We build cycle timers for indoor appliances and need a small synchronous gear motor to turn the programme dial.
It has to make one timed turn after a start signal and then switch itself off.

1. Volume: 20,000 a year. Aim for a works cost of about 12 euros.
2. Supply: 220 V, 50 Hz, at most 3.3 W. It must start and run from 198 to 242 V.
3. Speed: 0.2 rpm, locked to the mains frequency, always clockwise seen from the shaft's end.
4. Load: 0.1 N m at the shaft, continuously, with a dial of up to 50 g.
5. A blocked shaft, or a user turning the dial by hand either way, must do no damage.
6. It needs a contact for its own 220 V supply that stays closed through the turn and opens once, for 20 to 45 s. Our start contact bridges that time.
7. It mounts flat behind our 2 mm panel, with two M3 screws from the front. They stand 34 mm apart, on opposite sides of the shaft. The panel's shaft hole is 7 mm. The dial's bore is 5 mm, and it needs at least 12 mm of shaft in front of the panel.
8. Room behind the panel: 65 mm across and 62 mm deep, not counting leads. Mass: at most 320 g.
9. It works in heated rooms, 10 to 35 °C, inside our enclosure. We supply the fuse. We need free leads for the motor and the contact, and a place to solder an earth wire.
10. The maker is a general small-mechanism firm. It has machining, grinding, plastics, casting, presswork, cold heading, wire bending, gear cutting, winding and plating, and the usual suppliers of electrical parts, magnets, sintered parts, springs and fasteners.

# The design

**What 0.1 N m at 0.2 rpm asks of the rotor**

The shaft's power is tiny, so the difficulty lies in the ratio, the direction and overload. A 16-pole rotor turns at 120 × 50 / 16 = 375 rpm, which needs 1,875:1. The rotor must then give 100 / 1,875 = 0.053 mN m, or 0.11 mN m with seven gear meshes at 90% each.

Four poles would mean 1,500 rpm and 7,500:1. With 24 poles on the same 20 mm magnet, the pitch at the pole faces is 2.7 mm, less than the 2.9 mm claws I want. Sixteen poles give 4.1 mm.

**One coil, and a start that has no dead point**

Two coils and a capacitor would set the direction electrically, but they add a second winding and a mains capacitor. The cost aim decides for one ring coil round two interleaved stars of claws, stamped and bent from 1.2 mm DC01. The drawn steel can closes the magnetic path.

The coil has 20,000 turns of 0.04 mm wire, 27 kΩ. Even at 242 V it cannot draw more than 242² / 27,000 = 2.2 W.

With one coil, a rotor at rest in line with the field gets no torque. Ten of the fourteen claws therefore stand on whole poles and four are shifted by half a pole. I estimate that this turns the field 22 electrical degrees off the rest position, and sin 22° leaves 37% of full torque at the start. The magnet is a weak isotropic ferrite, because a stronger one may throw the light rotor past its step.

The rotor runs in two oil-filled bronze bushes. Each shell's bearing hole is bored in one holding with its joint diameter, so the bushes line up and the 0.4 mm air gap stays even.

**Making it turn clockwise**

This motor can start either way. An acetal arm on the first gear cluster's hub is dragged round by a light spring. Running correctly, it rests 0.75 mm clear of the rotor's pinion and makes no noise. Running backward, it swings 12° and reaches 0.5 mm into the pinion, and the rotor rebounds. A ratchet would also work, but would click for the life of the timer.

**Folding seven stages behind the panel**

Gears beside the motor lose. A 22 mm output wheel leaves 43 mm of the 65 mm width, and the bobbin alone is 44 mm. So everything stacks on one axis.

Five stages give 125:1 inside a 43 mm drawn cup: 10:40, three of 16:40, and 17:34, all module 0.3. Four clusters stand round the centre on fixed 2 mm pins, each wheel 2.15 mm above the last. They are moulded in nylon and acetal in turn, so unlike plastics mesh. The first nylon wheel has 0.075 mm of tip clearance, enough for 1% of swelling.

The last two stages, 12:40 and 16:72, sit in the open bay that the switch needs anyway. In the cup they would add two levels, about 4.3 mm, for no gain. Torque is highest here, so these gears are brass. The last mesh carries 100 / 10.8 = 9.3 N on a 1.2 mm face, about 75 MPa at the tooth root. Brass runs on brass, so both meshes are greased.

**A shaft that may be blocked or turned**

I estimate that the rotor starts against 1.5 mN m. Through the gears that is about 1.3 N m, while the brass teeth yield near 0.4 N m. Stronger teeth would need some 4 mm of face and would still not allow setting by hand.

So the output wheel can slip. A disc spring presses it on the shaft's collar with 210 N. With greased friction of 0.10 to 0.15 on radii of 4.15 and 3.7 mm, it slips at 0.16 to 0.25 N m. The spring is squeezed by only 0.2 mm, so the collar's face and the shoulder that sets the squeeze are ground together to ±0.02 mm.

**One opening per turn**

A 21 mm acetal drum covers the clutch and works a bought snap switch. Its flat is 1 mm deep and spans 50°, or 42 s. The switch is set 0.3 mm past its trip point, so it opens for about 33 s, less for its own travel. Its trip point varies by ±0.5 mm, and slots give ±0.6 mm of setting.

The idler's pinion reaches in to 10.44 mm from the axis and the drum's radius is 10.5 mm. With the end play adverse, only 0.05 mm separates them along the axis, so the drum's rim has a 0.6 mm chamfer.

**Frame and panel face**

Two stamped 59 mm plates, 1.6 mm thick, stand 17 mm apart on three posts. That thickness gives 3.2 turns of M3 thread. Plates of 3 mm would add about 56 g and leave the estimated 265 g no margin under 320 g.

The panel's 7 mm hole is smaller than the 8 mm front bush, so the bush ends 0.1 mm inside the plate. Post ends are flush, and the switch screws' heads lie 0.15 mm deep. Only the shaft stands out.

**Processes at 20,000 a year**

Steel sheet pieces are stamped or drawn and then zinc plated. Bearing seats in each plate are reamed in one jig, which holds the gear centres. Shafts and pins are cold headed and ground where they run. Plastic gears are moulded, with gates kept off thrust faces. Brass wheels are blanked and hobbed. Brass pinions and bearing housings are turned from bar. Bronze bushes, magnet, switch, disc spring and fasteners are bought; the arm's small spring is bent from wire.

**Leads**

The motor leads are pinched in 1.15 mm slots of a terminal block on the coil and leave through the can's rear. A 130 °C thermal fuse is in series. The switch leads are sleeved at the tags and held by a comb. An earth tag is screwed to the rear plate.

**Assembly and service**

The can's rear half takes the coil and rotor. The front half, staked together with the cup and pin carrier, is pressed on. Clusters, arm and cover follow. The frame is built separately, so a straight driver reaches its screws, and then goes on with three M3 screws. Those stand close behind the can and need a driver leaning about 4°. Removing them frees the frame for service.

**Check against the brief**

1. Cost: not costed. One coil, stamped claws and frame, and moulded gears serve it, but piece times and suppliers' quotes must be summed against the 12 euros before release.
2. Input: met, at most 2.2 W at 242 V; the limit of 3.3 W would take a coil under 17.7 kΩ. Starting at 198 and 242 V: to be tested, as the margin rests on estimated friction.
3. Speed: met, 375 / 1,875 = 0.2 rpm. Direction: to be tested over repeated starts.
4. Torque: to be tested. The nominal slip of 0.16 N m is ample, but I estimate 0.11 N m with every tolerance adverse. That is too close to the load for an estimate, so units that slip at 0.1 N m or less must be rejected. The dial bends the shaft by under 1 MPa.
5. Overload: to be tested. At 0.25 N m the last acetal pinion carries 4.0 N, on 0.8 mm of face with the end play adverse: about 48 MPa. The adverse slip limit is an estimated 0.38 N m, which would take it to about 73 MPa, past yield. Carrying the pinion 0.2 mm further, to its hub's end, would leave about 58 MPa, but isn't in the model yet. Each unit's slip torque must be checked, and high ones rejected. The pinion's fatigue life, at 0.1 N m and with the shaft blocked, has to be worked out. The resting rotor must also hold the gears while the dial is turned.
6. Contact: about 33 s by geometry, less for the switch's own travel; to be tested.
7. Mounting: met. The two M3 threads are 34 mm apart. The 5 mm shaft stands 17.1 mm from the plate, so about 15 mm past the panel, where 12 mm are needed.
8. Size: met, 59 mm across (limit 65) and 54.9 mm deep (limit 62). Mass: an estimated 265 g, to be weighed.
9. Leads and earth: met. Continuous running at 35 °C and starting at 10 °C: to be tested.
10. Maker: met. Every made piece keeps to the listed processes, and the rest is bought.

design.py (build123d, millimetres) builds the pieces and their assembly, and ends with product, the parts list, where each made piece names the folder of its shop programs. Its other words: bodies: what moves as one, the first standing still; joins: how the copies of a body hold; joints: a tree, each at 0 in the pose drawn; holds_by: the pair that keeps a setting, or hand, or load; stops: copies that meet at the end of a range; couples: gears, screws, belts and cables; followers: pushed along until they touch; cables: drawn only; order: each copy with the way it comes from, and how far; show: about six seconds of the product at work; stands: false if it is held, hung or bolted down; mounted: what a wall, door or bench holds; part_of: the larger machine; in_place: wound, tied or threaded where it sits; yearly: how many are made in a year; spec: the ratings, loads, sizes and flows of such a product; drives: what moves each axis; tools: tool points with their payload. Part 1 of 2:

FILE: design.py
"""DSM-0.2-P-220: synchronous gear motor, 220 V 50 Hz, 0.2 rpm, with a cam and switch frame."""
import math

from build123d import *


# Stations (_Z) run along the motor's axis, from the can's rear face toward the output.
# Angles run round that axis, from the horizontal on the near side up over the top.


def polar(radius, angle):
    return radius * math.cos(math.radians(angle)), radius * math.sin(math.radians(angle))


def bearing(target, origin):
    return math.degrees(math.atan2(target[1] - origin[1], target[0] - origin[0]))


def angle_between(radius_a, radius_b, distance):
    """Angle at the motor's axis between two axles that stand this far apart."""
    return math.degrees(math.acos((radius_a**2 + radius_b**2 - distance**2) / (2 * radius_a * radius_b)))


# Fits
RUN = 0.04  # off a journal's diameter
PRESS = 0.02  # on a ground pin in a reamed H7 hole
SHELL_PRESS = 0.08  # on the turned spigot between the two shells
KNURL = 0.1  # on a knurled seat's diameter
FLOAT = 0.25  # end play at each thrust face
SET_FLOAT = 0.1  # the same, between two shoulders of one piece
LEAD_IN = 0.2
MOUTH = 0.3  # chamfer of reamed seats
ROOT_FILLET = 0.4  # inside corners of mouldings
PIN_D = 2  # reamed seats of the axles
SHEET_PLAY = 0.1  # on a punched hole round a shank

# Motor can
REAR_SHELL_D, FRONT_SHELL_D, SHELL_T = 50, 49.5, 1
CAN_L, SEAM_Z = 15.5, 9
REAR_CORNER, FRONT_CORNER = 2, 3
SPIGOT_D, SPIGOT_L = 48.9, 2.5
SEAM_GAP = 0.3  # the shells close on the bobbin, not on each other
FRONT_SHELL_H = CAN_L - SEAM_Z + SPIGOT_L
DISC_D, DISC_T = 37, 0.5
BOSS_D, BOSS_END_D, BOSS_H = 9, 8, 3
BOSS_SHANK, BUSH_SHANK = 7, 9  # as bored in the shells, true to their spigots, and reamed in the carrier
STAKE_LAP, STAKE_H, STAKE_RIM_T = 0.5, 0.5, 0.6
BOSS_SEAT_L, BOSS_DRILL_D, BOSS_DRILL_L = 3.3, 4.8, 3.9
BUSH_FLANGE_D, BUSH_FLANGE_T = 11, 1.3
KEY_R, KEY_PEG_H = 7, 0.4  # a peg clocks the rear star, and a pin the front one
KEY_XY = (KEY_R, 0)

# Stator: claws at the pitch of 16 poles, 375 rpm at 50 Hz. Their places count in poles from the leads, and each has a twin opposite.
# Ten claws stand on whole poles and set where the magnet rests. Four are shifted by half a pole, and turn the coil's field
# 22 electrical degrees off that rest: the rotor starts with 37% of its full torque, and has no dead point.
POLES, REAR_CLAWS, FRONT_CLAWS = 16, (-2, 0, 2, 4.5), (-1, 1, 3.5)
REAR_KEY_POLE, FRONT_KEY_POLE = 1, 2
CLAW_W, CLAW_TIP_W, CLAW_TAPER_L, CLAW_H = 2.9, 2, 2, 11.5
STAR_T, STAR_D, STAR_BEND_R, AIR_GAP = 1.2, 18.6, 0.8, 0.4
POLE_PITCH = 360 / POLES
REAR_CLAW_ANGLES = [(pole - REAR_KEY_POLE) * POLE_PITCH + half for half in (0, 180) for pole in REAR_CLAWS]
FRONT_CLAW_ANGLES = [(FRONT_KEY_POLE - pole) * POLE_PITCH + half for half in (0, 180) for pole in FRONT_CLAWS]
REAR_KEY_XY = polar(KEY_R, REAR_KEY_POLE * POLE_PITCH)

# Coil. Heights (_AT) count from the bobbin's rear face, and angles from the leads
COIL_WASHER_D, COIL_WASHER_BORE, COIL_WASHER_T = 42, 27.2, 0.25
BOBBIN_D, BOBBIN_BORE, BOBBIN_TUBE_D, BOBBIN_SPIGOT_D, BOBBIN_SPIGOT_H = 44, 23.6, 25.8, 27, 0.2
BOBBIN_L = CAN_L - 2 * SHELL_T - COIL_WASHER_T
CHEEK_ROOT, CHEEK_RIM = 1.6, 1.3
START_Y, START_W, START_DEPTH = -9, 1, 0.5  # groove for the start of the winding
RIB_W, RIB_R = 1.1, 10.8
COIL_D, COIL_END_D = 37, 0.2  # the wire's ends are skeined
LEAD_ANGLE, LEAD_R, LEAD_PITCH, LEAD_D, LEAD_HOLE = -45, 20.3, 2.6, 1.4, 1.5
NOSE_L, NOSE_W, NOSE_H, NOSE_PLAY = 6.2, 3.2, 1.5, 0.3
BLOCK_ARC, BLOCK_AT, BLOCK_L, APRON_T, GRIP_SLOT = (-19, 33), 1.5, 4, 1, 1.15
TONGUE_X, TONGUE_Y, TONGUE_W, TONGUE_H, TONGUE_PLAY = 19, 7, 2, 1, 0.2
TERMINAL_R, TERMINAL_D, TERMINAL_L, TERMINAL_DEPTH = 20.6, 1, 7, 3
NEUTRAL_PIN, LIVE_PIN, LINK_PIN = TERMINAL_ANGLES = (-11, 11, 25)
TERMINAL_AT = BLOCK_AT + BLOCK_L - TERMINAL_DEPTH
FUSE_ANGLE, FUSE_AT, FUSE_T, FUSE_L, FUSE_W = 62, 8.8, 2, 4.1, 5.2
FUSE_LEG_PITCH, FUSE_LEG_D = 3.6, 0.9  # over the legs' glass sleeves
TAPE_AT, TAPE_W, TAPE_T = 1.6, 10, 0.2

# Rotor
MAGNET_Z, MAGNET_D, MAGNET_BORE, MAGNET_L, MAGNET_CHAMFER, MAGNET_KEY_D = 3.3, 20, 12, 8, 0.5, 1.4
CLAW_R = MAGNET_D / 2 + AIR_GAP
HUB_BORE, HUB_WALL, HUB_THRUST_D = 2.2, 1.2, 6.4
GATE_PAD_R, GATE_PAD_D = 6.6, 1.6
ROTOR_SHAFT_Z, ROTOR_NECK_D = -0.4, 2.3
THRUST_WASHER = (2.2, 5, 0.3)  # nylon washer M2: bore, outside, thickness
BOSS_FACE_Z = SHELL_T + STAR_T + STAKE_H
FRONT_STAR_Z = CAN_L - SHELL_T - STAR_T
BUSH_Z = FRONT_STAR_Z - BUSH_FLANGE_T
HUB_Z = BOSS_FACE_Z + THRUST_WASHER[2] + FLOAT
HUB_END_Z = BUSH_Z - FLOAT

# Gearbox
CUP_D, CUP_T, CUP_H, CUP_CORNER, FLANGE_FILLET = 43, 0.8, 13.7, 1.6, 1.2
RIM_D, LOBE_ROOT, LOBE_TIP, LOBE_CORNER = 46, (20.5, 10), (30, 7.2), 1.5
LOBE_ANGLES = (60, 187, 293)  # mirrored about the first
LOBE_HANDS = (1, -1, 1)  # the side of each lobe on which its M3 screw stands
BOLT_R, SCREW_OFFSET, NUT_OFFSET = 26, 8, 9.5
MOTOR_SCREW_ANGLES = [a + hand * SCREW_OFFSET for a, hand in zip(LOBE_ANGLES, LOBE_HANDS)]
COVER_SCREW_ANGLES = [a - hand * NUT_OFFSET for a, hand in zip(LOBE_ANGLES, LOBE_HANDS)]
MOTOR_SCREW_XY = [polar(BOLT_R, a) for a in MOTOR_SCREW_ANGLES]
COVER_SCREW_XY = [polar(BOLT_R, a) for a in COVER_SCREW_ANGLES]
M3_CLEAR, M25_CLEAR, M2_CLEAR, M25_SINK = 3.2, 2.7, 2.2, 5.5
COVER_T = 2
CARRIER_D, CARRIER_T = 39.6, 1.5
AXLE_L, AXLE_HOLE = 14.5, 2.1
CARRIER_Z = CAN_L + CUP_T
BOX_FLOOR_Z = CARRIER_Z + CARRIER_T
COVER_Z = CAN_L + CUP_H

# Gear train, 125:1 in the cup and 15:1 in the bay. A stage: module, pinion teeth, wheel teeth, the pinion's profile shift
STAGES = [
    (0.3, 10, 40, 0.25),
    (0.3, 16, 40, 0.2),
    (0.3, 16, 40, 0.2),
    (0.3, 16, 40, 0.2),
    (0.3, 17, 34, 0.2),
    (0.4, 12, 40, 0.3),
    (0.3, 16, 72, 0.2),
]
PINIONS = [(m, small, shift) for m, small, large, shift in STAGES]
WHEELS = [(m, large, -shift) for m, small, large, shift in STAGES]
CENTRES = [m * (small + large) / 2 for m, small, large, shift in STAGES]
PRESSURE_ANGLE, CUT_BACKLASH, MOULDED_BACKLASH = 20, 0.03, 0.04
CLUSTER_R, DRIVE_R, DRIVE_ANGLE = 11.5, 14.9, 118
AXLE_RADII = [CENTRES[0], CLUSTER_R, CLUSTER_R, CLUSTER_R, DRIVE_R]
AXLE_SPACING = [angle_between(a, b, c) for a, b, c in zip(AXLE_RADII, AXLE_RADII[1:], CENTRES[1:])]
CLUSTER_XY = [polar(r, DRIVE_ANGLE + sum(AXLE_SPACING[k:])) for k, r in enumerate(AXLE_RADII[:4])]
DRIVE_XY = polar(DRIVE_R, DRIVE_ANGLE)
IDLER_XY = polar(CENTRES[6], DRIVE_ANGLE - angle_between(DRIVE_R, CENTRES[6], CENTRES[5]))
TRAIN_XY = [(0, 0), *CLUSTER_XY, DRIVE_XY, IDLER_XY, (0, 0)]
LEVEL_Z = [18.8 + 2.15 * k for k in range(4)]  # rear faces of the clusters' wheels
CLUSTER_WHEEL_T, CLUSTER_PINION_L, CLUSTER_HUB_D, CLUSTER_BORE = 1.5, (2.8, 2.4, 2.4, 2), 3.8, 2.1
GATE_POCKET_W, GATE_POCKET_DEPTH = 1.8, 0.5
CLUSTER_Z = BOX_FLOOR_Z + FLOAT
CLUSTER_L = COVER_Z - FLOAT - CLUSTER_Z
ROTOR_PINION_Z, ROTOR_PINION_L = 18.8, 6.5
LAST_WHEEL_T, LAST_WHEEL_MOUTH = 1.5, 0.1
LAST_WHEEL_Z = COVER_Z - FLOAT - LAST_WHEEL_T
WHEEL_T = 1.2  # the two wheels in the bay
LAST_WHEEL_BORE, DRIVE_PINION_BORE, IDLER_WHEEL_BORE, OUTPUT_WHEEL_BORE, OUTPUT_SEAT_D = 2, 2.5, 4, 7, 6
DRIVE_PINION_L, DRIVE_HEAD_D, DRIVE_HEAD_T = 7.8, 5.7, 1.5
IDLER_WHEEL_Z, IDLER_L = 34.5, 4.3
IDLER_BORE, IDLER_NECK_D = 2.1, 3.8
IDLER_SHANK_D, IDLER_SHANK_L, IDLER_FLANGE_D, IDLER_FLANGE_T, IDLER_END_L = 3, 3.2, 4.5, 0.9, 0.6
IDLER_CLIP, IDLER_GROOVE_W = (1.5, 4, 0.4), 0.45  # DIN 6799: groove, outside, thickness

# One-way arm on the first cluster's hub. Its angles count from the line to the rotor, as it lies while the motor runs
ARM_T, ARM_RING_D, ARM_RING_L, ARM_PLAY = 1.4, 6.4, 2.7, 0.2
PAWL_R, PAWL_EDGE, ARM_SWING, PAWL_TOOTH = 6.5, -20, 12, -121  # PAWL_TOOTH: where the tooth stands that it catches
PRONG_ANGLE, PRONG_OVERHANG, FORK_DEPTH = 9, 1, 1.4
PEG_R, PEG_ANGLE, PEG_D = 5.6, -52, 2.5
SPRING_WIRE, SPRING_R, SPRING_PITCH, SPRING_COILS, SPRING_OVERHANG, SPRING_PRELOAD = 0.25, 1.5, 0.3, 2, 1.5, 30
ARM_SPACER = (4.2, 7, 2)  # bore, outside, length; it keeps the spring's legs on the hub, clear of the gap at its end
ARM_Z = LEVEL_Z[0] + CLUSTER_WHEEL_T + CLUSTER_PINION_L[0] + SET_FLOAT
SPRING_Z = ARM_Z + ARM_RING_L + SPRING_WIRE / 2
ARM_HEADING = bearing((0, 0), CLUSTER_XY[0])
KEY_REACH, KEY_BEARING = math.dist(KEY_XY, CLUSTER_XY[0]), bearing(KEY_XY, CLUSTER_XY[0]) - ARM_HEADING

# Frame
PLATE_D, PLATE_T, BAY = 59, 1.6, 17
POST_D, POST_R, POST_ANGLES = 5.2, 26.5, range(2, 360, 120)
POST_XY = [polar(POST_R, a) for a in POST_ANGLES]
POST_TAP_L, POST_DRILL_L = 5, 7
TENON_D, TENON_HEAD_D = 3, 4.2
NOTCH_ANGLE, NOTCH_FLOOR, NOTCH_MOUTH, PLATE_CORNER = 29, (22, 6.5), (30, 11.5), 0.8
MOUNT_R, MOUNT_ANGLES = 17, (60, 240)
PINION_HOLE, COVER_PILOT = 9.4, 6.2
EARTH_ANGLE, EARTH_TAG_D, EARTH_TAG_T, EARTH_TAIL_W, EARTH_TAIL_L = 223, 5.6, 0.4, 3, 6
EARTH_XY = polar(BOLT_R, EARTH_ANGLE)
REAR_Z = COVER_Z + COVER_T
BAY_Z = REAR_Z + PLATE_T
FRONT_Z = BAY_Z + BAY
AXIS_HEIGHT = PLATE_D / 2

# Oil-filled sintered bronze bushes for H7 seats, to ISO 2795 but for the last. Plain: bore, outside, length
BOSS_BEARING = (2, 5, 3)
ROTOR_BEARING = (4, 7, 3)  # the rotor's pinion passes through it
# Flanged: bore, outside, length under the flange, flange diameter, flange thickness
TAIL_BUSH = (2, 5, 1.5, 8, 1.5)
DRIVE_BUSH = (2.5, 6, 1.5, 9, 1.5)
REAR_BUSH = (3, 6, 2.5, 9, 1.5)
OUTPUT_BUSH = (5, 8, 1.5, 11, 1.5)  # it ends inside the plate

# Output shaft, slip clutch and cam drum.
# The disc spring, squeezed by 0.2, presses the wheel on the collar with 210 N. Greased (friction 0.1 to 0.15, on radii of 4.15 and 3.7),
# it slips at 0.16 to 0.25 N m: above the rated 0.1, and under the 0.4 at which the teeth yield.
# The collar's face and the ring's shoulder set the squeeze, and are ground together, to +-0.02.
SHAFT_TIP_Z, SHAFT_COLLAR_D = 68.5, 9
OUTPUT_WHEEL_Z = 36.6
CLUTCH_SPRING, CLUTCH_FREE_H, CLUTCH_H = (14, 7.2, 0.5), 0.9, 0.7  # DIN 2093 B 14: outside, bore, thickness
CLUTCH_RING_D, CLUTCH_RING_L = 9.5, 3
DRUM_D, DRUM_L = 21, 9.5
DRUM_WALL, DRUM_DRAFT, CAM_LIFT, CAM_FLAT_ANGLE, DRUM_SEAT_L = 1.5, 0.6, 1, 220, 5.5
DRUM_CHAMFER = 0.6  # on the open rim, where the idler's pinion passes
DRUM_Z = OUTPUT_WHEEL_Z + WHEEL_T + CLUTCH_H
DRIVE_PINION_Z = REAR_Z + DRIVE_BUSH[4] + FLOAT
DRIVE_SHAFT_Z = CARRIER_Z + 2 * FLOAT
IDLER_PIN_Z = BAY_Z - IDLER_SHANK_L
IDLER_Z = BAY_Z + IDLER_FLANGE_T + SET_FLOAT
IDLER_CLIP_Z = IDLER_Z + IDLER_L + SET_FLOAT
OUTPUT_SHAFT_Z = BAY_Z - REAR_BUSH[2] + 2 * FLOAT

# Subminiature snap switch 20 x 10 x 6.5 with holes 9.5 apart; its x runs out from the axis along the plunger
SWITCH_ANGLE, SWITCH_OFFSET = -52, -4
SWITCH_L, SWITCH_H, SWITCH_W = 20, 10, 6.5
SWITCH_HOLE_PITCH, SWITCH_HOLE = 9.5, 2.3
SWITCH_TOP, SWITCH_TRIP, SWITCH_FREE = 7.1, 8.4, 8.9  # from the holes to the case's top and the plunger's tip; the trip is +-0.5
PAST_TRIP = 0.3  # on the cam's round
SWITCH_HOLE_R = DRUM_D / 2 + SWITCH_TRIP - PAST_TRIP
SWITCH_R = SWITCH_HOLE_R - SWITCH_TOP
PLUNGER_STROKE = SWITCH_FREE - SWITCH_TRIP + PAST_TRIP
SWITCH_HOLES = [(SWITCH_HOLE_R, SWITCH_OFFSET + side * SWITCH_HOLE_PITCH / 2) for side in (1, -1)]
PLUNGER_D, PLUNGER_L, PLUNGER_FLANGE_D, PLUNGER_FLANGE_T, OVERTRAVEL = 2.6, 3.5, 3.6, 0.6, 0.4
TAG_Y, TAG_W, TAG_T, TAG_L, TAG_ROOT = (3.5, -3.5), 2.8, 0.5, 3.5, 1.5
SWITCH_SETTING, SWITCH_SLOT_W, SWITCH_SINK = 0.6, 2.6, 4.7  # countersunk slots, each way along the plunger
SHRINK_L, SHRINK_T = 4.5, 0.3
COMB_W, COMB_T, COMB_H, COMB_SLOT = 11, 1.5, 5, 1.2
COMB_R = SWITCH_R + SWITCH_H + SHRINK_L
CLIP_R, CLIP_W, CLIP_H, CLIP_T = 16.5, 5, 2.4, 0.5
STRAP_L, STRAP_W, STRAP_T, STRAP_CORNER = 21, 8, 1.5, 1.5
SHIELD_OUTLINE = [(14, -14), (24, -14), (24, 7), (18, 14), (14, 14)]
SHIELD_T, SHIELD_HOLE, SHIELD_CORNER = 0.5, 3, 1
SWITCH_Z = FRONT_Z - STRAP_T - SHIELD_T - SWITCH_W

# Fasteners and sleeves
ROUND_HEAD_D, ROUND_HEAD_H, SLOT_W, SLOT_DEPTH = 5.5, 2.1, 0.8, 1.1  # GOST 17473 M3
FRAME_SCREW_L, EARTH_SCREW_L, COVER_SCREW_L, SWITCH_SCREW_L = 6, 5, 7, 16
COVER_SCREW, SWITCH_SCREW = (2.5, 4.7, 1.5), (2, 3.8, 1.2)  # GOST 17475: thread, head diameter, head height
PLAIN_WASHER = (3.2, 6, 0.5)  # ISO 7092 M3
SPRING_WASHER, SWITCH_WASHER = (3.1, 5.7, 0.8), (2.1, 4.4, 0.5)  # DIN 127 M3 and M2
COVER_NUT, SWITCH_NUT = (2.5, 5, 2), (2, 4, 1.6)  # ISO 4032: thread, across flats, height
SLEEVE_D, SLEEVE_BORE, SLEEVE_L = 3.6, 3, 4
GREEN_SLEEVE, WHITE_SLEEVE = ((20.5, -5, 5), 50), ((-48.5, -31.5, 2), -92)  # start, and heading on the floor

UP = (Align.CENTER, Align.CENTER, Align.MIN)
DOWN = (Align.CENTER, Align.CENTER, Align.MAX)


# Sketches that several pieces share


def half_section(points, radii=()):
    """Half section through (radius, z) points, for a revolve; radii: (index of a point, its fillet)."""
    with BuildSketch() as section:
        Polygon(*points, align=None)
        for index, radius in radii:
            fillet(section.vertices().sort_by_distance((*points[index], 0))[0], radius)
    return Plane.XZ * section.sketch


def sector(radius, start, end):
    with BuildSketch() as fan:
        with BuildLine():
            Polyline(polar(radius, end), (0, 0), polar(radius, start))
            ThreePointArc(*[polar(radius, a) for a in (start, (start + end) / 2, end)])
        make_face()
    return fan.sketch


def stepped(steps, chamfer=LEAD_IN):
    """(radius, z) outline of a solid shaft from (diameter, z of its end) steps, with both ends chamfered."""
    points, z = [(0, 0)], 0
    for diameter, end in steps:
        points += [(diameter / 2, z), (diameter / 2, end)]
        z = end
    first, last = points[1][0], points[-1][0]
    return [(0, 0), (first - chamfer, 0), (first, chamfer), *points[2:-1], (last, z - chamfer), (last - chamfer, z), (0, z)]


def tip_diameter(module, teeth, shift):
    return module * (teeth + 2 + 2 * shift)


def gear_outline(module, teeth, shift, backlash=CUT_BACKLASH):
    """Involute spur gear with a tooth on +x."""
    pressure = math.radians(PRESSURE_ANGLE)
    base = module * teeth / 2 * math.cos(pressure)
    tip = tip_diameter(module, teeth, shift) / 2
    root = tip - 2.25 * module
    foot = max(base, root)

    def half_tooth(radius):
        roll = math.acos(min(base / radius, 1))
        at_pitch = (math.pi / 2 + 2 * shift * math.tan(pressure) - backlash / module) / teeth
        return math.degrees(at_pitch + math.tan(pressure) - pressure - math.tan(roll) + roll)

    pitch = 360 / teeth
    with BuildLine() as tooth:
        for side in (-1, 1):
            ThreePointArc(*[polar(r, side * half_tooth(r)) for r in (foot, (foot + tip) / 2, tip)])
            if foot > root:
                Line(*[polar(r, side * half_tooth(foot)) for r in (root, foot)])
        ThreePointArc(*[polar(tip, side * half_tooth(tip)) for side in (-1, 0, 1)])
        ThreePointArc(*[polar(root, a) for a in (half_tooth(foot), pitch / 2, pitch - half_tooth(foot))])
    return Face(Wire([edge.rotate(Axis.Z, k * pitch) for k in range(teeth) for edge in tooth.edges()]))


def lobed_outline():
    """Flange of the gear cup, and the cover that lies on it."""
    with BuildSketch() as outline:
        with Locations(*[Rot(0, 0, a) for a in LOBE_ANGLES]):
            Polygon((0, 0), (LOBE_ROOT[0], -LOBE_ROOT[1]), (LOBE_TIP[0], -LOBE_TIP[1]), LOBE_TIP, LOBE_ROOT, align=None)
        Circle(RIM_D / 2)
        Circle(PLATE_D / 2, mode=Mode.INTERSECT)
        corners = [v for v in outline.vertices() if abs(v.Y) > 1]
        fillet(corners, LOBE_CORNER)
    return outline.sketch


def cup_section(diameter, height, wall, corner, flange_d=None):
    """Drawn cup with its floor on z = 0, with or without a flange."""
    r = diameter / 2
    inside = [(r - wall, height), (r - wall, wall), (0, wall)]
    if flange_d is None:
        return half_section([(0, 0), (r, 0), (r, height), *inside], [(1, corner), (4, corner - wall)])
    flange = [(r, height - wall), (flange_d / 2, height - wall), (flange_d / 2, height)]
    return half_section([(0, 0), (r, 0), *flange, *inside], [(1, corner), (2, FLANGE_FILLET), (5, FLANGE_FILLET + wall), (6, corner - wall)])


def seats(diameter, thickness, places, front=True, mouth=MOUTH):
    """Reamed holes through a plate or wheel, chamfered on the face that the part enters."""
    r = diameter / 2
    outline = [(0, 0), (r + mouth, 0), (r, mouth), (r, thickness), (0, thickness)]
    hole = revolve(half_section([(x, thickness - z if front else z) for x, z in outline]), Axis.Z, mode=Mode.PRIVATE)
    return [Pos(x, y) * hole for x, y in places]


def on_switch(x, y):
    """A point of the switch's frame, in the motor's."""
    return polar(math.hypot(x, y), SWITCH_ANGLE + math.degrees(math.atan2(y, x)))


def drafted(length, angle=1):
    return length * math.tan(math.radians(angle))


# Motor


def make_rear_shell():
    with BuildPart() as shell:
        revolve(cup_section(REAR_SHELL_D, SEAM_Z, SHELL_T, REAR_CORNER), Axis.Z)
        with Locations((0, 0, SEAM_Z)):
            Cylinder(SPIGOT_D / 2, SPIGOT_L + SEAM_GAP, align=DOWN, mode=Mode.SUBTRACT)
        with BuildSketch():
            Circle(BOSS_SHANK / 2)
            with Locations(REAR_KEY_XY):
                Circle(AXLE_HOLE / 2)
            with Locations((LEAD_R, 0)):
                SlotOverall(NOSE_L + NOSE_PLAY, NOSE_W + NOSE_PLAY, rotation=90)
        extrude(amount=SHELL_T, mode=Mode.SUBTRACT)
    return shell.part


def make_front_shell():
    spigot, rim, shoulder = (SPIGOT_D + SHELL_PRESS) / 2, FRONT_SHELL_H, FRONT_SHELL_H - SPIGOT_L - SEAM_GAP
    with BuildPart() as shell:
        revolve(cup_section(FRONT_SHELL_D, rim, SHELL_T, FRONT_CORNER), Axis.Z)
        rebate = [(spigot, shoulder), (FRONT_SHELL_D, shoulder), (FRONT_SHELL_D, rim), (spigot - LEAD_IN, rim), (spigot, rim - 2 * LEAD_IN)]
        revolve(half_section(rebate), Axis.Z, mode=Mode.SUBTRACT)
        with BuildSketch():
            Circle(BUSH_SHANK / 2)
            with Locations(KEY_XY):
                Circle(AXLE_HOLE / 2)
        extrude(amount=SHELL_T, mode=Mode.SUBTRACT)
    return shell.part


def make_rating_disc():
    with BuildPart() as disc:
        Cylinder(DISC_D / 2, DISC_T, align=UP)
        Hole((BOSS_SHANK + SHEET_PLAY) / 2)
    return disc.part


def make_claw_disc(angles, shank):
    """Claws bent up from a disc."""
    outer, half = CLAW_R + STAR_T, CLAW_W / 2
    side = [(STAR_D / 4, 0), (outer, 0), (outer, CLAW_H), (CLAW_R, CLAW_H), (CLAW_R, STAR_T), (STAR_D / 4, STAR_T)]
    with BuildPart() as claw:
        extrude(half_section(side, [(1, STAR_BEND_R + STAR_T), (4, STAR_BEND_R)]), amount=half, both=True)
        with BuildSketch(Plane.YZ):
            Polygon((-half, 0), (half, 0), (half, CLAW_H - CLAW_TAPER_L), (CLAW_TIP_W / 2, CLAW_H), (-CLAW_TIP_W / 2, CLAW_H), (-half, CLAW_H - CLAW_TAPER_L), align=None)
        extrude(amount=outer + 1, mode=Mode.INTERSECT)
    with BuildPart() as star:
        Cylinder(STAR_D / 2, STAR_T, align=UP)
        with Locations(*[Rot(0, 0, a) for a in angles]):
            add(claw.part)
        Hole((shank + SHEET_PLAY) / 2)
    return star.part


def make_pole_star():
    """The rear one; its half-sheared peg enters a hole in the shell."""
    with BuildPart() as star:
        add(make_claw_disc(REAR_CLAW_ANGLES, BOSS_SHANK))
        with Locations(KEY_XY):
            Cylinder(PIN_D / 2, KEY_PEG_H, align=DOWN)
        with Locations((*KEY_XY, STAR_T)):
            Cylinder(PIN_D / 2, KEY_PEG_H, align=DOWN, mode=Mode.SUBTRACT)
    return star.part


def make_front_star():
    with BuildPart() as star:
        add(make_claw_disc(FRONT_CLAW_ANGLES, BUSH_SHANK))
        with Locations(KEY_XY):
            Hole(AXLE_HOLE / 2)
    return star.part


BOSS_GRIP = DISC_T + SHELL_T + STAR_T
BUSH_GRIP = STAR_T + SHELL_T + CUP_T + CARRIER_T
BOSS_SHANK_D, BUSH_SHANK_D = BOSS_SHANK - RUN, BUSH_SHANK - RUN


def staked_end(shank_d, grip):
    """Outline of a shank's end that is rolled over the last sheet."""
    return [(shank_d / 2, grip), (shank_d / 2 + STAKE_LAP, grip), (shank_d / 2 + STAKE_LAP, grip + STAKE_H)]


def boss_section(end):
    face, seat, drill = BOSS_GRIP + STAKE_H, BOSS_BEARING[1] / 2, BOSS_DRILL_D / 2
    hole = [(seat + LEAD_IN, face), (seat, face - LEAD_IN), (seat, face - BOSS_SEAT_L), (drill, face - BOSS_SEAT_L), (drill, face - BOSS_DRILL_L), (0, face - BOSS_DRILL_L)]
    return half_section([(0, -BOSS_H), (BOSS_END_D / 2, -BOSS_H), (BOSS_D / 2, 0), (BOSS_SHANK_D / 2, 0), *end, *hole])


def make_rear_boss():
    """Seat of the rotor's rear bearing, with a well of oil behind it; as staked, and z = 0 is the face under its head."""
    with BuildPart() as boss:
        revolve(boss_section(staked_end(BOSS_SHANK_D, BOSS_GRIP)), Axis.Z)
    return boss.part


def bush_section(end):
    seat, flange, face = ROTOR_BEARING[1] / 2, BUSH_FLANGE_D / 2, -BUSH_FLANGE_T
    return half_section([(seat, face + MOUTH), (seat + MOUTH, face), (flange, face), (flange, 0), (BUSH_SHANK_D / 2, 0), *end, (seat, BUSH_GRIP + STAKE_H)])


def make_front_bush():
    """Seat of the rotor's front bearing; as staked, and z = 0 is the face under its flange."""
    with BuildPart() as bush:
        revolve(bush_section(staked_end(BUSH_SHANK_D, BUSH_GRIP)), Axis.Z)
    return bush.part


def winding_room(outside_d):
    """Room between the bobbin's cheeks, out to a diameter."""
    tube = BOBBIN_TUBE_D / 2
    cheek = CHEEK_ROOT - (CHEEK_ROOT - CHEEK_RIM) * (outside_d - BOBBIN_TUBE_D) / (BOBBIN_D - BOBBIN_TUBE_D)
    return half_section([(tube, CHEEK_ROOT), (outside_d / 2, cheek), (outside_d / 2, BOBBIN_L - cheek), (tube, BOBBIN_L - CHEEK_ROOT)], [(0, ROOT_FILLET), (3, ROOT_FILLET)])


def make_bobbin():
    """Its ribs clock the two stars, its spigot holds the coil washer, and its nose takes the leads through the rear shell.
    The winding's start lies under a strip of tape in a groove of the rear cheek, clear of the layers."""
    flare = drafted(BOBBIN_D / 2)
    with BuildPart() as groove:
        with BuildSketch():
            with Locations((0, START_Y)):
                Polygon((0, -START_W / 2), (BOBBIN_D / 2, -START_W / 2 - flare), (BOBBIN_D / 2, START_W / 2 + flare), (0, START_W / 2), align=None)
        extrude(amount=BOBBIN_L / 2)
        revolve(Pos(0, 0, -START_DEPTH) * winding_room(BOBBIN_D + 1), Axis.Z, mode=Mode.INTERSECT)
    with BuildPart() as bobbin:
        Cylinder(BOBBIN_D / 2, BOBBIN_L, align=UP)
        revolve(winding_room(BOBBIN_D), Axis.Z, mode=Mode.SUBTRACT)
        add(groove.part, mode=Mode.SUBTRACT)
        with Locations((TONGUE_X - TONGUE_PLAY, TONGUE_Y)):
            Box(BOBBIN_D, TONGUE_W + TONGUE_PLAY, CHEEK_ROOT, align=(Align.MIN, Align.CENTER, Align.MIN), mode=Mode.SUBTRACT)
        with BuildSketch(Plane.XY.offset(BOBBIN_L)):
            Circle(BOBBIN_SPIGOT_D / 2)
            Circle(BOBBIN_BORE / 2, mode=Mode.SUBTRACT)
        extrude(amount=BOBBIN_SPIGOT_H)
        Cone(BOBBIN_BORE / 2 + drafted(BOBBIN_L, 0.6), BOBBIN_BORE / 2, BOBBIN_L, align=UP, mode=Mode.SUBTRACT)
        rib_l = (BOBBIN_TUBE_D + BOBBIN_BORE) / 4 - RIB_R
        with BuildSketch(Plane.XY.offset(BOBBIN_L)):
            for start in (POLE_PITCH / 2, -POLE_PITCH / 2):
                with PolarLocations(RIB_R + rib_l / 2, 2, start_angle=start):
                    Rectangle(rib_l, RIB_W)
        extrude(amount=-BOBBIN_L, taper=0.55)
        with BuildSketch():
            with Locations((LEAD_R, 0)):
                SlotOverall(NOSE_L, NOSE_W, rotation=90)
        extrude(amount=-NOSE_H)
        with Locations((LEAD_R, LEAD_PITCH / 2, -NOSE_H), (LEAD_R, -LEAD_PITCH / 2, -NOSE_H)):
            Cylinder(LEAD_HOLE / 2, NOSE_H + CHEEK_ROOT, align=UP, mode=Mode.SUBTRACT)
    return bobbin.part


def make_coil():
    """The winding with its wrap of insulating tape."""
    with BuildPart() as coil:
        revolve(winding_room(COIL_D), Axis.Z)
    return coil.part


def block_outline(outside_r, height):
    """Section of the terminal block, less its draft."""
    inset = drafted(height, 0.6)
    ends = math.degrees(2 * inset / COIL_D)
    with BuildSketch() as outline:
        add(sector(outside_r - inset, BLOCK_ARC[0] + ends, BLOCK_ARC[1] - ends))
        Circle(COIL_D / 2 + inset, mode=Mode.SUBTRACT)
        with Locations(*[(LEAD_R - LEAD_D / 2 - inset, side * LEAD_PITCH / 2) for side in (1, -1)]):
            Rectangle(BOBBIN_D, GRIP_SLOT + 2 * inset, align=(Align.MIN, Align.CENTER), mode=Mode.SUBTRACT)
    return Pos(0, 0, height) * outline.sketch


def make_terminal_block():
    """It lies on the coil from cheek to cheek, keyed to the rear one. Two slots pinch the leads, and three pins end them and the winding."""
    with BuildPart() as block:
        loft([block_outline(BOBBIN_D / 2, height) for height in (0, BLOCK_L)], ruled=True)
        loft([block_outline(COIL_D / 2 + APRON_T, height) for height in (BLOCK_L, BOBBIN_L - 2 * BLOCK_AT)], ruled=True)
        with BuildSketch():
            with Locations((TONGUE_X, TONGUE_Y)):
                Rectangle(BOBBIN_D, TONGUE_W, align=(Align.MIN, Align.CENTER))
            Circle(BOBBIN_D / 2, mode=Mode.INTERSECT)
        extrude(amount=-TONGUE_H)
        with Locations(*[(*polar(TERMINAL_R, a), BLOCK_L) for a in TERMINAL_ANGLES]):
            Hole(TERMINAL_D / 2, TERMINAL_DEPTH)
    return block.part


def make_lead_tape():
    """It binds the terminal block and the thermal fuse down on the coil, and covers the joints."""
    with BuildSketch() as bound:
        Circle(COIL_D / 2)
        add(sector(BOBBIN_D / 2, *BLOCK_ARC))
        with PolarLocations(COIL_D / 2, 1, start_angle=FUSE_ANGLE):
            Rectangle(2 * FUSE_T, FUSE_L)
        make_hull()
    with BuildPart() as tape:
        with BuildSketch():
            add(bound.sketch)
            offset(amount=TAPE_T)
            add(bound.sketch, mode=Mode.SUBTRACT)
        extrude(amount=TAPE_W)
    return tape.part


def make_washer(bore, outside, thickness):
    with BuildPart() as washer:
        Cylinder(outside / 2, thickness, align=UP)
        Hole(bore / 2)
    return washer.part


def make_coil_washer():
    return make_washer(COIL_WASHER_BORE, COIL_WASHER_D, COIL_WASHER_T)


MAGNET_SEAT = [(MAGNET_BORE / 2 + MAGNET_CHAMFER, 0), (MAGNET_BORE / 2, MAGNET_CHAMFER), (MAGNET_BORE / 2, MAGNET_L - MAGNET_CHAMFER), (MAGNET_BORE / 2 + MAGNET_CHAMFER, MAGNET_L)]


def make_rotor_magnet():
    with BuildPart() as magnet:
        revolve(half_section([*MAGNET_SEAT, (MAGNET_D / 2, MAGNET_L), (MAGNET_D / 2, 0)]), Axis.Z)
        chamfer(magnet.edges().filter_by(GeomType.CIRCLE).group_by(SortBy.RADIUS)[-1], MAGNET_CHAMFER)
        with PolarLocations(MAGNET_BORE / 2, 2):
            Hole(MAGNET_KEY_D / 2)
    return magnet.part


def make_rotor_hub():
    """Moulded into the magnet, with a thrust face at each end; z = 0 is the magnet's rear face.
    The gate's pad stands on one key, outside the front bush's flange."""
    web, start, end = MAGNET_L - HUB_WALL, HUB_Z - MAGNET_Z, HUB_END_Z - MAGNET_Z
    sleeve, rim, draft = HUB_BORE / 2 + HUB_WALL, MAGNET_BORE / 2 - HUB_WALL, drafted(web)
    outline = [(0, start), (sleeve - draft, start), (sleeve, web), (rim - draft, web), (rim, 0), *MAGNET_SEAT, (0, MAGNET_L)]
    with BuildPart() as hub:
        revolve(half_section(outline, [(2, ROOT_FILLET), (3, ROOT_FILLET)]), Axis.Z)
        with Locations((0, 0, MAGNET_L)):
            Cylinder(HUB_THRUST_D / 2, end - MAGNET_L, align=UP)
        with PolarLocations(MAGNET_BORE / 2, 2):
            Cylinder(MAGNET_KEY_D / 2, MAGNET_L, align=UP)
        with Locations((GATE_PAD_R, 0, MAGNET_L)):
            Cylinder(GATE_PAD_D / 2, end - MAGNET_L, align=UP)
        with Locations((0, 0, end)):
            CounterSinkHole(HUB_BORE / 2, HUB_BORE / 2 + LEAD_IN, counter_sink_angle=90)
    return hub.part


# Diameter and end station of each step: rear journal, knurled seat, front journal (the hub stops on its shoulder), neck for the hob
ROTOR_STEPS = [(d, z - ROTOR_SHAFT_Z) for d, z in (
    (BOSS_BEARING[0] - RUN, HUB_Z + 0.5),
    (HUB_BORE + KNURL, HUB_END_Z),
    (ROTOR_BEARING[0] - RUN, BUSH_Z + ROTOR_BEARING[2] - FLOAT),
    (ROTOR_NECK_D, ROTOR_PINION_Z))]


def make_rotor_shaft():
    with BuildPart() as shaft:
        revolve(half_section([*stepped(ROTOR_STEPS)[:-3], (ROTOR_STEPS[-1][0] / 2, ROTOR_STEPS[-1][1]), (0, ROTOR_STEPS[-1][1])]), Axis.Z)
        extrude(Pos(0, 0, ROTOR_STEPS[-1][1]) * gear_outline(*PINIONS[0]), amount=ROTOR_PINION_L, dir=(0, 0, 1))
    return shaft.part


def make_one_way_arm():
    """Friction drags it along with the first cluster, as far as its fork allows on the key pin. The right way round it lies clear of the rotor.
    The wrong way it swings into the rotor's pinion, a tooth strikes its arc square on, and the rotor rebounds."""
    pin = math.degrees(math.asin((PIN_D + PRESS) / 2 / KEY_REACH))
    gap = (KEY_BEARING - ARM_SWING - pin, KEY_BEARING + pin)
    bore, peg_l = (CLUSTER_HUB_D + ARM_PLAY) / 2, COVER_Z - FLOAT - ARM_Z
    with BuildPart() as arm:
        with BuildSketch():
            add(sector(KEY_REACH + PRONG_OVERHANG, gap[0] - PRONG_ANGLE, gap[1] + PRONG_ANGLE))
            add(sector(2 * KEY_REACH, *gap), mode=Mode.SUBTRACT)
            add(sector(KEY_REACH - FORK_DEPTH, *gap))
            add(sector(PAWL_R, KEY_BEARING, PAWL_EDGE))
        extrude(amount=ARM_T)
        Cone(ARM_RING_D / 2, ARM_RING_D / 2 - drafted(ARM_RING_L, 0.6), ARM_RING_L, align=UP)
        with Locations(polar(PEG_R, PEG_ANGLE)):
            Cone(PEG_D / 2 + drafted(peg_l, 0.6), PEG_D / 2, peg_l, align=UP)
        Cone(bore, bore - drafted(ARM_RING_L, 0.6), ARM_RING_L, align=UP, mode=Mode.SUBTRACT)
    return arm.part


PINCHED_R = CLUSTER_HUB_D / 2 - drafted(COVER_Z - FLOAT - ARM_Z, 0.6)
LEG_SPREAD = math.degrees(math.asin((PINCHED_R + SPRING_WIRE / 2 - SPRING_R) / PEG_R))
LEG_L = PEG_R + SPRING_OVERHANG
SPRING_WRAP = 360 * SPRING_COILS + 180 - 2 * LEG_SPREAD
COIL_START = Vector(*polar(SPRING_R, 90 + LEG_SPREAD), 0)
COIL_END = Vector(*polar(SPRING_R, -90 - LEG_SPREAD), SPRING_PITCH * SPRING_WRAP / 360)
SPRING_TIPS = [end + Vector(*polar(LEG_L, side * LEG_SPREAD), 0) for end, side in ((COIL_START, 1), (COIL_END, -1))]


def make_arm_spring():
    """Hairpin on the arm's peg. Its legs pinch the cluster's greased hub with 0.13 N, and drag with 0.05 N mm, eight times the moment of the arm's weight."""
    steps = round(SPRING_WRAP / 20)
    coil = [Vector(*polar(SPRING_R, 90 + LEG_SPREAD + SPRING_WRAP * k / steps), COIL_END.Z * k / steps) for k in range(steps + 1)]
    with BuildPart() as spring:
        with BuildLine() as path:
            Line(SPRING_TIPS[0], COIL_START)
            Spline(*coil, tangents=((COIL_START - SPRING_TIPS[0]).normalized(), (SPRING_TIPS[1] - COIL_END).normalized()))
            Line(COIL_END, SPRING_TIPS[1])
        with BuildSketch(Plane(SPRING_TIPS[0], z_dir=COIL_START - SPRING_TIPS[0])):
            Circle(SPRING_WIRE / 2)
        sweep(path=path.wire())
    return spring.part


# Gearbox


def make_gear_cup():
    with BuildPart() as cup:
        revolve(cup_section(CUP_D, CUP_H, CUP_T, CUP_CORNER, PLATE_D + 1), Axis.Z)
        extrude(lobed_outline(), amount=CUP_H, dir=(0, 0, 1), mode=Mode.INTERSECT)
        Hole((BUSH_SHANK + SHEET_PLAY) / 2)
        with Locations(KEY_XY):
            Hole(AXLE_HOLE / 2)
        with Locations(*MOTOR_SCREW_XY):
            Hole(M3_CLEAR / 2)
        with Locations(*COVER_SCREW_XY):
            Hole(M25_CLEAR / 2)
    return cup.part


AXLE_STEPS = [(PIN_D + PRESS, AXLE_L)]


def make_axle_pin():
    """A fifth is the key pin: it clocks star, shell and cup to the carrier before they are staked, and stops the one-way arm."""
    with BuildPart() as pin:
        revolve(half_section(stepped(AXLE_STEPS)), Axis.Z)
    return pin.part


CARRIER_SEATS = [(PIN_D, [*CLUSTER_XY, KEY_XY], True), (TAIL_BUSH[1], [DRIVE_XY], True), (BUSH_SHANK, [(0, 0)], False)]


def make_carrier():
    with BuildPart() as carrier:
        Cylinder(CARRIER_D / 2, CARRIER_T, align=UP)
        for diameter, places, front in CARRIER_SEATS:
            add(seats(diameter, CARRIER_T, places, front), mode=Mode.SUBTRACT)
    return carrier.part


COVER_SEATS = [(AXLE_HOLE, CLUSTER_XY, False), (IDLER_SHANK_D + SHEET_PLAY, [IDLER_XY], True), (DRIVE_BUSH[1], [DRIVE_XY], True)]


def make_gear_cover():
    """The tails of the rear bush and the idler pin locate it on the rear plate."""
    with BuildPart() as cover:
        extrude(lobed_outline(), amount=COVER_T, dir=(0, 0, 1))
        Hole(COVER_PILOT / 2)
        for diameter, places, front in COVER_SEATS:
            add(seats(diameter, COVER_T, places, front), mode=Mode.SUBTRACT)
        with Locations(*MOTOR_SCREW_XY):
            Hole(M3_CLEAR / 2)
        with Locations(*[(x, y, COVER_T) for x, y in COVER_SCREW_XY]):
            CounterSinkHole(M25_CLEAR / 2, M25_SINK / 2, counter_sink_angle=90)
    return cover.part


def make_cluster(k):
    """Wheel of stage k and pinion of the next, on a hub that floats between carrier and cover.
    A pocket in the hub's rear end keeps the gate's vestige under the thrust face."""
    wheel, hub = LEVEL_Z[k] - CLUSTER_Z, CLUSTER_HUB_D / 2
    pinion = wheel + CLUSTER_WHEEL_T
    top = pinion + CLUSTER_PINION_L[k]
    outline = [(0, 0), (hub - drafted(wheel, 0.6), 0), (hub, wheel), (2 * hub, wheel), (hub, pinion), (hub, top), (hub - drafted(CLUSTER_L - top, 0.6), CLUSTER_L), (0, CLUSTER_L)]
    with BuildPart() as cluster:
        revolve(half_section(outline, [(2, ROOT_FILLET)]), Axis.Z)
        extrude(Pos(0, 0, wheel) * gear_outline(*WHEELS[k], MOULDED_BACKLASH), amount=CLUSTER_WHEEL_T, dir=(0, 0, 1))
        extrude(Pos(0, 0, pinion) * gear_outline(*PINIONS[k + 1], MOULDED_BACKLASH), amount=top - pinion, dir=(0, 0, 1))
        with Locations(Rot(180, 0, 0)):
            CounterSinkHole(CLUSTER_BORE / 2, CLUSTER_BORE / 2 + LEAD_IN, counter_sink_angle=90)
        Box(CLUSTER_HUB_D, GATE_POCKET_W, GATE_POCKET_DEPTH, align=(Align.MIN, Align.CENTER, Align.MIN), mode=Mode.SUBTRACT)
    return cluster.part


def make_first_cluster():
    return make_cluster(0)


def make_second_cluster():
    return make_cluster(1)


def make_third_cluster():
    return make_cluster(2)


def make_fourth_cluster():
    return make_cluster(3)


def make_bored_gear(gear, width, bore, front=True, mouth=MOUTH):
    with BuildPart() as wheel:
        extrude(gear_outline(*gear), amount=width, dir=(0, 0, 1))
        add(seats(bore, width, [(0, 0)], front, mouth), mode=Mode.SUBTRACT)
    return wheel.part


def make_last_wheel():
    """The tail journal leads it in, and it stops on the main journal's shoulder."""
    return make_bored_gear(WHEELS[4], LAST_WHEEL_T, LAST_WHEEL_BORE, mouth=LAST_WHEEL_MOUTH)


# Tail journal, knurled wheel seat, main journal, knurled pinion seat, head
DRIVE_STEPS = [(d, z - DRIVE_SHAFT_Z) for d, z in (
    (TAIL_BUSH[0] - RUN, LAST_WHEEL_Z - LEAD_IN),
    (LAST_WHEEL_BORE + KNURL, LAST_WHEEL_Z + LAST_WHEEL_T),
    (DRIVE_BUSH[0] - RUN, DRIVE_PINION_Z + DRIVE_PINION_L / 2),
    (DRIVE_PINION_BORE + KNURL, DRIVE_PINION_Z + DRIVE_PINION_L),
    (DRIVE_HEAD_D, DRIVE_PINION_Z + DRIVE_PINION_L + DRIVE_HEAD_T))]


def make_drive_shaft():
    with BuildPart() as shaft:
        revolve(half_section(stepped(DRIVE_STEPS)), Axis.Z)
    return shaft.part


def make_drive_pinion():
    return make_bored_gear(PINIONS[5], DRIVE_PINION_L, DRIVE_PINION_BORE)


# Cam and switch frame

IDLER_SEAT = IDLER_WHEEL_Z - IDLER_Z


def make_idler_pinion():
    teeth, seat, neck = IDLER_SEAT + WHEEL_T, (IDLER_WHEEL_BORE + KNURL) / 2, IDLER_NECK_D / 2
    with BuildPart() as pinion:
        revolve(half_section([(0, 0), (neck, 0), (neck, IDLER_SEAT - 2 * LEAD_IN), (seat, IDLER_SEAT), (seat, teeth), (0, teeth)]), Axis.Z)
        extrude(Pos(0, 0, teeth) * gear_outline(*PINIONS[6]), amount=IDLER_L - teeth, dir=(0, 0, 1))
        Hole(IDLER_BORE / 2)
    return pinion.part


# Shank, flange, journal, groove for the clip, end
IDLER_PIN_STEPS = [(d, z - IDLER_PIN_Z) for d, z in (
    (IDLER_SHANK_D + PRESS, BAY_Z),
    (IDLER_FLANGE_D, BAY_Z + IDLER_FLANGE_T),
    (PIN_D + PRESS, IDLER_CLIP_Z),
    (IDLER_CLIP[0], IDLER_CLIP_Z + IDLER_GROOVE_W),
    (PIN_D + PRESS, IDLER_CLIP_Z + IDLER_GROOVE_W + IDLER_END_L))]


def make_idler_pin():
    """Pressed in up to its flange, it reaches on through the rear plate into the gear cover, and so clocks the motor."""
    with BuildPart() as pin:
        revolve(half_section(stepped(IDLER_PIN_STEPS)), Axis.Z)
    return pin.part


def make_idler_wheel():
    return make_bored_gear(WHEELS[5], WHEEL_T, IDLER_WHEEL_BORE)


def make_output_wheel():
    """It can slip on its seat, between the shaft's collar and the disc spring."""
    return make_bored_gear(WHEELS[6], WHEEL_T, OUTPUT_WHEEL_BORE, front=False)


def make_clutch_ring():
    """Pressed on the knurl up to the shoulder that sets the disc spring's height."""
    with BuildPart() as ring:
        Cylinder(CLUTCH_RING_D / 2, CLUTCH_RING_L, align=UP)
        add(seats(OUTPUT_SEAT_D, CLUTCH_RING_L, [(0, 0)], False, LEAD_IN), mode=Mode.SUBTRACT)
    return ring.part


# Rear journal, collar, plain seat for wheel and disc spring, knurled seat for ring and drum, front journal and free end
OUTPUT_STEPS = [(d, z - OUTPUT_SHAFT_Z) for d, z in (
    (REAR_BUSH[0] - RUN, BAY_Z + REAR_BUSH[4] + FLOAT),
    (SHAFT_COLLAR_D, OUTPUT_WHEEL_Z),
    (OUTPUT_WHEEL_BORE - RUN, DRUM_Z),
    (OUTPUT_SEAT_D + KNURL, FRONT_Z - OUTPUT_BUSH[4] - FLOAT),
    (OUTPUT_BUSH[0] - RUN, SHAFT_TIP_Z))]


def make_output_shaft():
    with BuildPart() as shaft:
        revolve(half_section(stepped(OUTPUT_STEPS, 2 * LEAD_IN)), Axis.Z)
    return shaft.part


def drum_outline(inset=0):
    """The round holds the switch closed, and the flat lets it open."""
    with BuildSketch() as outline:
        Circle(DRUM_D / 2 - inset)
        with Locations((DRUM_D / 2 - inset - CAM_LIFT, 0)):
            Rectangle(DRUM_D, DRUM_D, align=(Align.MIN, Align.CENTER), mode=Mode.SUBTRACT)
    return outline.sketch

def make_cam_drum():
    """Open toward the wheel, where it covers the clutch; its hub stops on the clutch ring."""
    seat, start, end, web = OUTPUT_SEAT_D / 2, CLUTCH_RING_L, CLUTCH_RING_L + DRUM_SEAT_L, DRUM_L - DRUM_WALL
    hub = seat + DRUM_WALL
    bore = [(0, start), (seat + LEAD_IN, start), (seat, start + 2 * LEAD_IN), (seat, end), (seat + KNURL, end), (seat + KNURL + drafted(DRUM_L - end), DRUM_L), (0, DRUM_L)]
    with BuildPart() as drum:
        loft([drum_outline(DRUM_CHAMFER), Pos(0, 0, DRUM_CHAMFER) * drum_outline(), Pos(0, 0, DRUM_L) * drum_outline(drafted(DRUM_L, DRUM_DRAFT))], ruled=True)
        loft([drum_outline(DRUM_WALL), Pos(0, 0, web) * drum_outline(DRUM_WALL + drafted(web))], ruled=True, mode=Mode.SUBTRACT)
        with Locations((0, 0, start)):
            Cone(hub, hub + drafted(web - start), web - start, align=UP)
        fillet(drum.edges().filter_by_position(Axis.Z, web - 0.1, web + 0.1).filter_by(GeomType.CIRCLE).sort_by(SortBy.RADIUS)[0], ROOT_FILLET)
        revolve(half_section(bore), Axis.Z, mode=Mode.SUBTRACT)
    return drum.part


def make_rear_plate():
    with BuildPart() as plate:
        Cylinder(PLATE_D / 2, PLATE_T, align=UP)
        add(seats(REAR_BUSH[1], PLATE_T, [(0, 0)]), mode=Mode.SUBTRACT)
        add(seats(IDLER_SHANK_D, PLATE_T, [IDLER_XY]), mode=Mode.SUBTRACT)
        with Locations(DRIVE_XY):
            Hole(PINION_HOLE / 2)
        with Locations(*POST_XY):
            Hole(M3_CLEAR / 2)
        with Locations(*MOTOR_SCREW_XY, EARTH_XY):
            Hole(3 / 2)  # M3, 3.2 pitches long
    return plate.part


def front_plate_outline():
    with BuildSketch() as outline:
        Circle(PLATE_D / 2)
        with Locations(Rot(0, 0, NOTCH_ANGLE)):
            Polygon(NOTCH_FLOOR, (NOTCH_FLOOR[0], -NOTCH_FLOOR[1]), (NOTCH_MOUTH[0], -NOTCH_MOUTH[1]), NOTCH_MOUTH, align=None, mode=Mode.SUBTRACT)
        fillet([v for v in outline.vertices() if v.Y > 1], PLATE_CORNER)
    return outline.sketch


TENON_HOLE, TENON_HEAD_H = TENON_D + 0.1, (TENON_HEAD_D - TENON_D) / 2
MOUNT_XY = [polar(MOUNT_R, a) for a in MOUNT_ANGLES]
SWITCH_SCREW_XY = [on_switch(*hole) for hole in SWITCH_HOLES]


def make_front_plate():
    """It lies flat on the host's panel: only the shaft stands out of its face."""
    sink = (SWITCH_SINK - SWITCH_SLOT_W) / 2
    with BuildPart() as plate:
        extrude(front_plate_outline(), amount=PLATE_T, dir=(0, 0, 1))
        add(seats(OUTPUT_BUSH[1], PLATE_T, [(0, 0)], front=False), mode=Mode.SUBTRACT)
        with Locations(*[(x, y, PLATE_T) for x, y in POST_XY]):
            CounterSinkHole(TENON_HOLE / 2, TENON_HEAD_D / 2, counter_sink_angle=90)
        with Locations(*MOUNT_XY):
            Hole(3 / 2)  # M3, for the host's screws through its panel
        with BuildSketch():
            with Locations(*SWITCH_SCREW_XY):
                SlotCenterToCenter(2 * SWITCH_SETTING, SWITCH_SLOT_W, rotation=SWITCH_ANGLE)
        extrude(amount=PLATE_T, mode=Mode.SUBTRACT)
        chamfer([edge for wire in plate.faces().sort_by(Axis.Z)[-1].inner_wires() if len(wire.edges()) > 2 for edge in wire.edges()], sink)
    return plate.part


def post_outline(tenon):
    r = POST_D / 2
    return [(0, 0), (r - LEAD_IN, 0), (r, LEAD_IN), (r, BAY), (TENON_D / 2, BAY), *tenon]


def post_hole():
    """M3, with the tap drill's run-out."""
    return half_section([(0, 0), (1.5, 0), (1.5, POST_TAP_L), (1.25, POST_TAP_L), (1.25, POST_DRILL_L), (0, POST_DRILL_L + 0.75)])


def make_post():
    """As staked flush into the front plate."""
    face = BAY + PLATE_T
    with BuildPart() as post:
        revolve(half_section(post_outline([(TENON_D / 2, face - TENON_HEAD_H), (TENON_HEAD_D / 2, face), (0, face)])), Axis.Z)
        revolve(post_hole(), Axis.Z, mode=Mode.SUBTRACT)
    return post.part


def make_switch_strap():
    with BuildPart() as strap:
        with BuildSketch():
            with Locations((SWITCH_R + SWITCH_H - STRAP_W / 2, SWITCH_OFFSET)):
                RectangleRounded(STRAP_W, STRAP_L, STRAP_CORNER)
            with Locations(*SWITCH_HOLES):
                Circle(M2_CLEAR / 2, mode=Mode.SUBTRACT)
        extrude(amount=STRAP_T)
    return strap.part


def make_switch_base():
    """The strap on the plate's side, with a comb that pinches the two white leads."""
    floor = SHIELD_T + SWITCH_W / 2 - LEAD_D / 2
    with BuildPart() as base:
        add(make_switch_strap())
        with Locations((COMB_R + COMB_T, 0)):
            Box(SHRINK_L + COMB_T + STRAP_CORNER, COMB_W, STRAP_T, align=(Align.MAX, Align.CENTER, Align.MIN))
        with BuildSketch():
            with Locations((COMB_R + COMB_T / 2, 0)):
                Rectangle(COMB_T, COMB_W)
        extrude(amount=-COMB_H, taper=0.6)
        with Locations(*[(COMB_R + COMB_T / 2, y, -floor) for y in TAG_Y]):
            Box(COMB_T, COMB_SLOT, COMB_H, align=DOWN, mode=Mode.SUBTRACT)
    return base.part


def make_switch_shield():
    with BuildPart() as shield:
        with BuildSketch():
            fillet(Polygon(*SHIELD_OUTLINE, align=None).vertices(), SHIELD_CORNER)
            with Locations(*SWITCH_HOLES):
                Circle(SHIELD_HOLE / 2, mode=Mode.SUBTRACT)
        extrude(amount=SHIELD_T)
    return shield.part


# Bought parts

PLUNGER_PLANE = Plane((DRUM_D / 2, 0, SWITCH_W / 2), x_dir=(0, 1, 0), z_dir=(1, 0, 0))


def make_switch_case():
    with BuildPart() as case:
        with BuildSketch():
            with Locations((SWITCH_R + SWITCH_H / 2, SWITCH_OFFSET)):
                RectangleRounded(SWITCH_H, SWITCH_L, 0.6)
            with Locations(*SWITCH_HOLES):
                Circle(SWITCH_HOLE / 2, mode=Mode.SUBTRACT)
        extrude(amount=SWITCH_W)
        with Locations(PLUNGER_PLANE):
            Cylinder(PLUNGER_D / 2 + 0.1, PLUNGER_L, align=UP, mode=Mode.SUBTRACT)
        with Locations(PLUNGER_PLANE.offset(PLUNGER_L + OVERTRAVEL)):
            Cylinder(PLUNGER_FLANGE_D / 2 + 0.1, PLUNGER_FLANGE_T + PLUNGER_STROKE + OVERTRAVEL, align=DOWN, mode=Mode.SUBTRACT)
        with Locations(*[(SWITCH_R + SWITCH_H, y, SWITCH_W / 2) for y in TAG_Y]):
            Box(2 * TAG_ROOT, TAG_T, TAG_W, mode=Mode.SUBTRACT)
    return case.part


def make_switch_plunger():
    with BuildPart() as plunger:
        Cylinder(PLUNGER_D / 2, PLUNGER_L, align=UP)
        fillet(plunger.edges().sort_by(Axis.Z)[0], PLUNGER_D / 2 - 0.1)
        with Locations((0, 0, PLUNGER_L)):
            Cylinder(PLUNGER_FLANGE_D / 2, PLUNGER_FLANGE_T, align=DOWN)
    return plunger.part


def make_switch_tag():
    with BuildPart() as tag:
        with Locations(((TAG_L - TAG_ROOT) / 2, 0, 0)):
            Box(TAG_L + TAG_ROOT, TAG_T, TAG_W)
    return tag.part


def make_switch_clip():
    with BuildPart() as clip:
        Box(CLIP_H, CLIP_T, CLIP_W, align=(Align.CENTER, Align.MIN, Align.CENTER))
    return clip.part


def make_bronze_bush(bore, outside, length, flange_d, flange_t):
    """z = 0 is the face under the flange."""
    with BuildPart() as bush:
        Cylinder(outside / 2, length, align=DOWN)
        chamfer(bush.edges().sort_by(Axis.Z)[0], LEAD_IN)
        Cylinder(flange_d / 2, flange_t, align=UP)
        Hole(bore / 2)
    return bush.part


def make_plain_bush(bore, outside, length):
    with BuildPart() as bush:
        Cylinder(outside / 2, length, align=UP)
        Hole(bore / 2)
        chamfer(bush.edges().filter_by(GeomType.CIRCLE), LEAD_IN)
    return bush.part


def make_clutch_spring():
    """As fitted: its rim lies on the wheel, and its inner edge under the ring."""
    outside, bore, thickness = CLUTCH_SPRING
    with BuildPart() as spring:
        revolve(half_section([(bore / 2, CLUTCH_H - thickness), (outside / 2, 0), (outside / 2, thickness), (bore / 2, CLUTCH_H)]), Axis.Z)
    return spring.part


def make_idler_clip():
    groove, outside, thickness = IDLER_CLIP
    with BuildPart() as clip:
        add(make_washer(*IDLER_CLIP))
        Box(outside, 0.85 * groove, thickness, align=(Align.MIN, Align.CENTER, Align.MIN), mode=Mode.SUBTRACT)
    return clip.part


def make_thermal_fuse():
    with BuildPart() as fuse:
        Box(FUSE_T, FUSE_L, FUSE_W, align=(Align.MIN, Align.CENTER, Align.CENTER))
    return fuse.part


def make_terminal_pin():
    with BuildPart() as pin:
        revolve(half_section(stepped([(TERMINAL_D, TERMINAL_L)])), Axis.Z)
    return pin.part


def make_tag_sleeve():
    """Shrunk over the tag, its solder joint and the end of the lead."""
    with BuildPart() as sleeve:
        with BuildSketch(Plane.YZ):
            RectangleRounded(LEAD_D + 2 * SHRINK_T, TAG_W + 2 * SHRINK_T, 2 * SHRINK_T)
            Rectangle(TAG_T, TAG_W, mode=Mode.SUBTRACT)
            Circle(LEAD_D / 2, mode=Mode.SUBTRACT)
        extrude(amount=SHRINK_L)
    return sleeve.part


def make_earth_tag():
    """Solder tag for M3, with its tail bent up."""
    reach = EARTH_TAG_D / 2 + 3 * EARTH_TAG_T
    with BuildPart() as tag:
        Cylinder(EARTH_TAG_D / 2, EARTH_TAG_T, align=UP)
        side = [(0, 0), (reach, 0), (reach, EARTH_TAIL_L), (reach - EARTH_TAG_T, EARTH_TAIL_L), (reach - EARTH_TAG_T, EARTH_TAG_T), (0, EARTH_TAG_T)]
        extrude(half_section(side, [(1, 1.5 * EARTH_TAG_T), (4, EARTH_TAG_T / 2)]), amount=EARTH_TAIL_W / 2, both=True)
        Hole(M3_CLEAR / 2)
        with Locations(Plane((reach, 0, EARTH_TAIL_L - EARTH_TAIL_W / 2), z_dir=(1, 0, 0))):
            Hole(EARTH_TAIL_W / 4)
    return tag.part
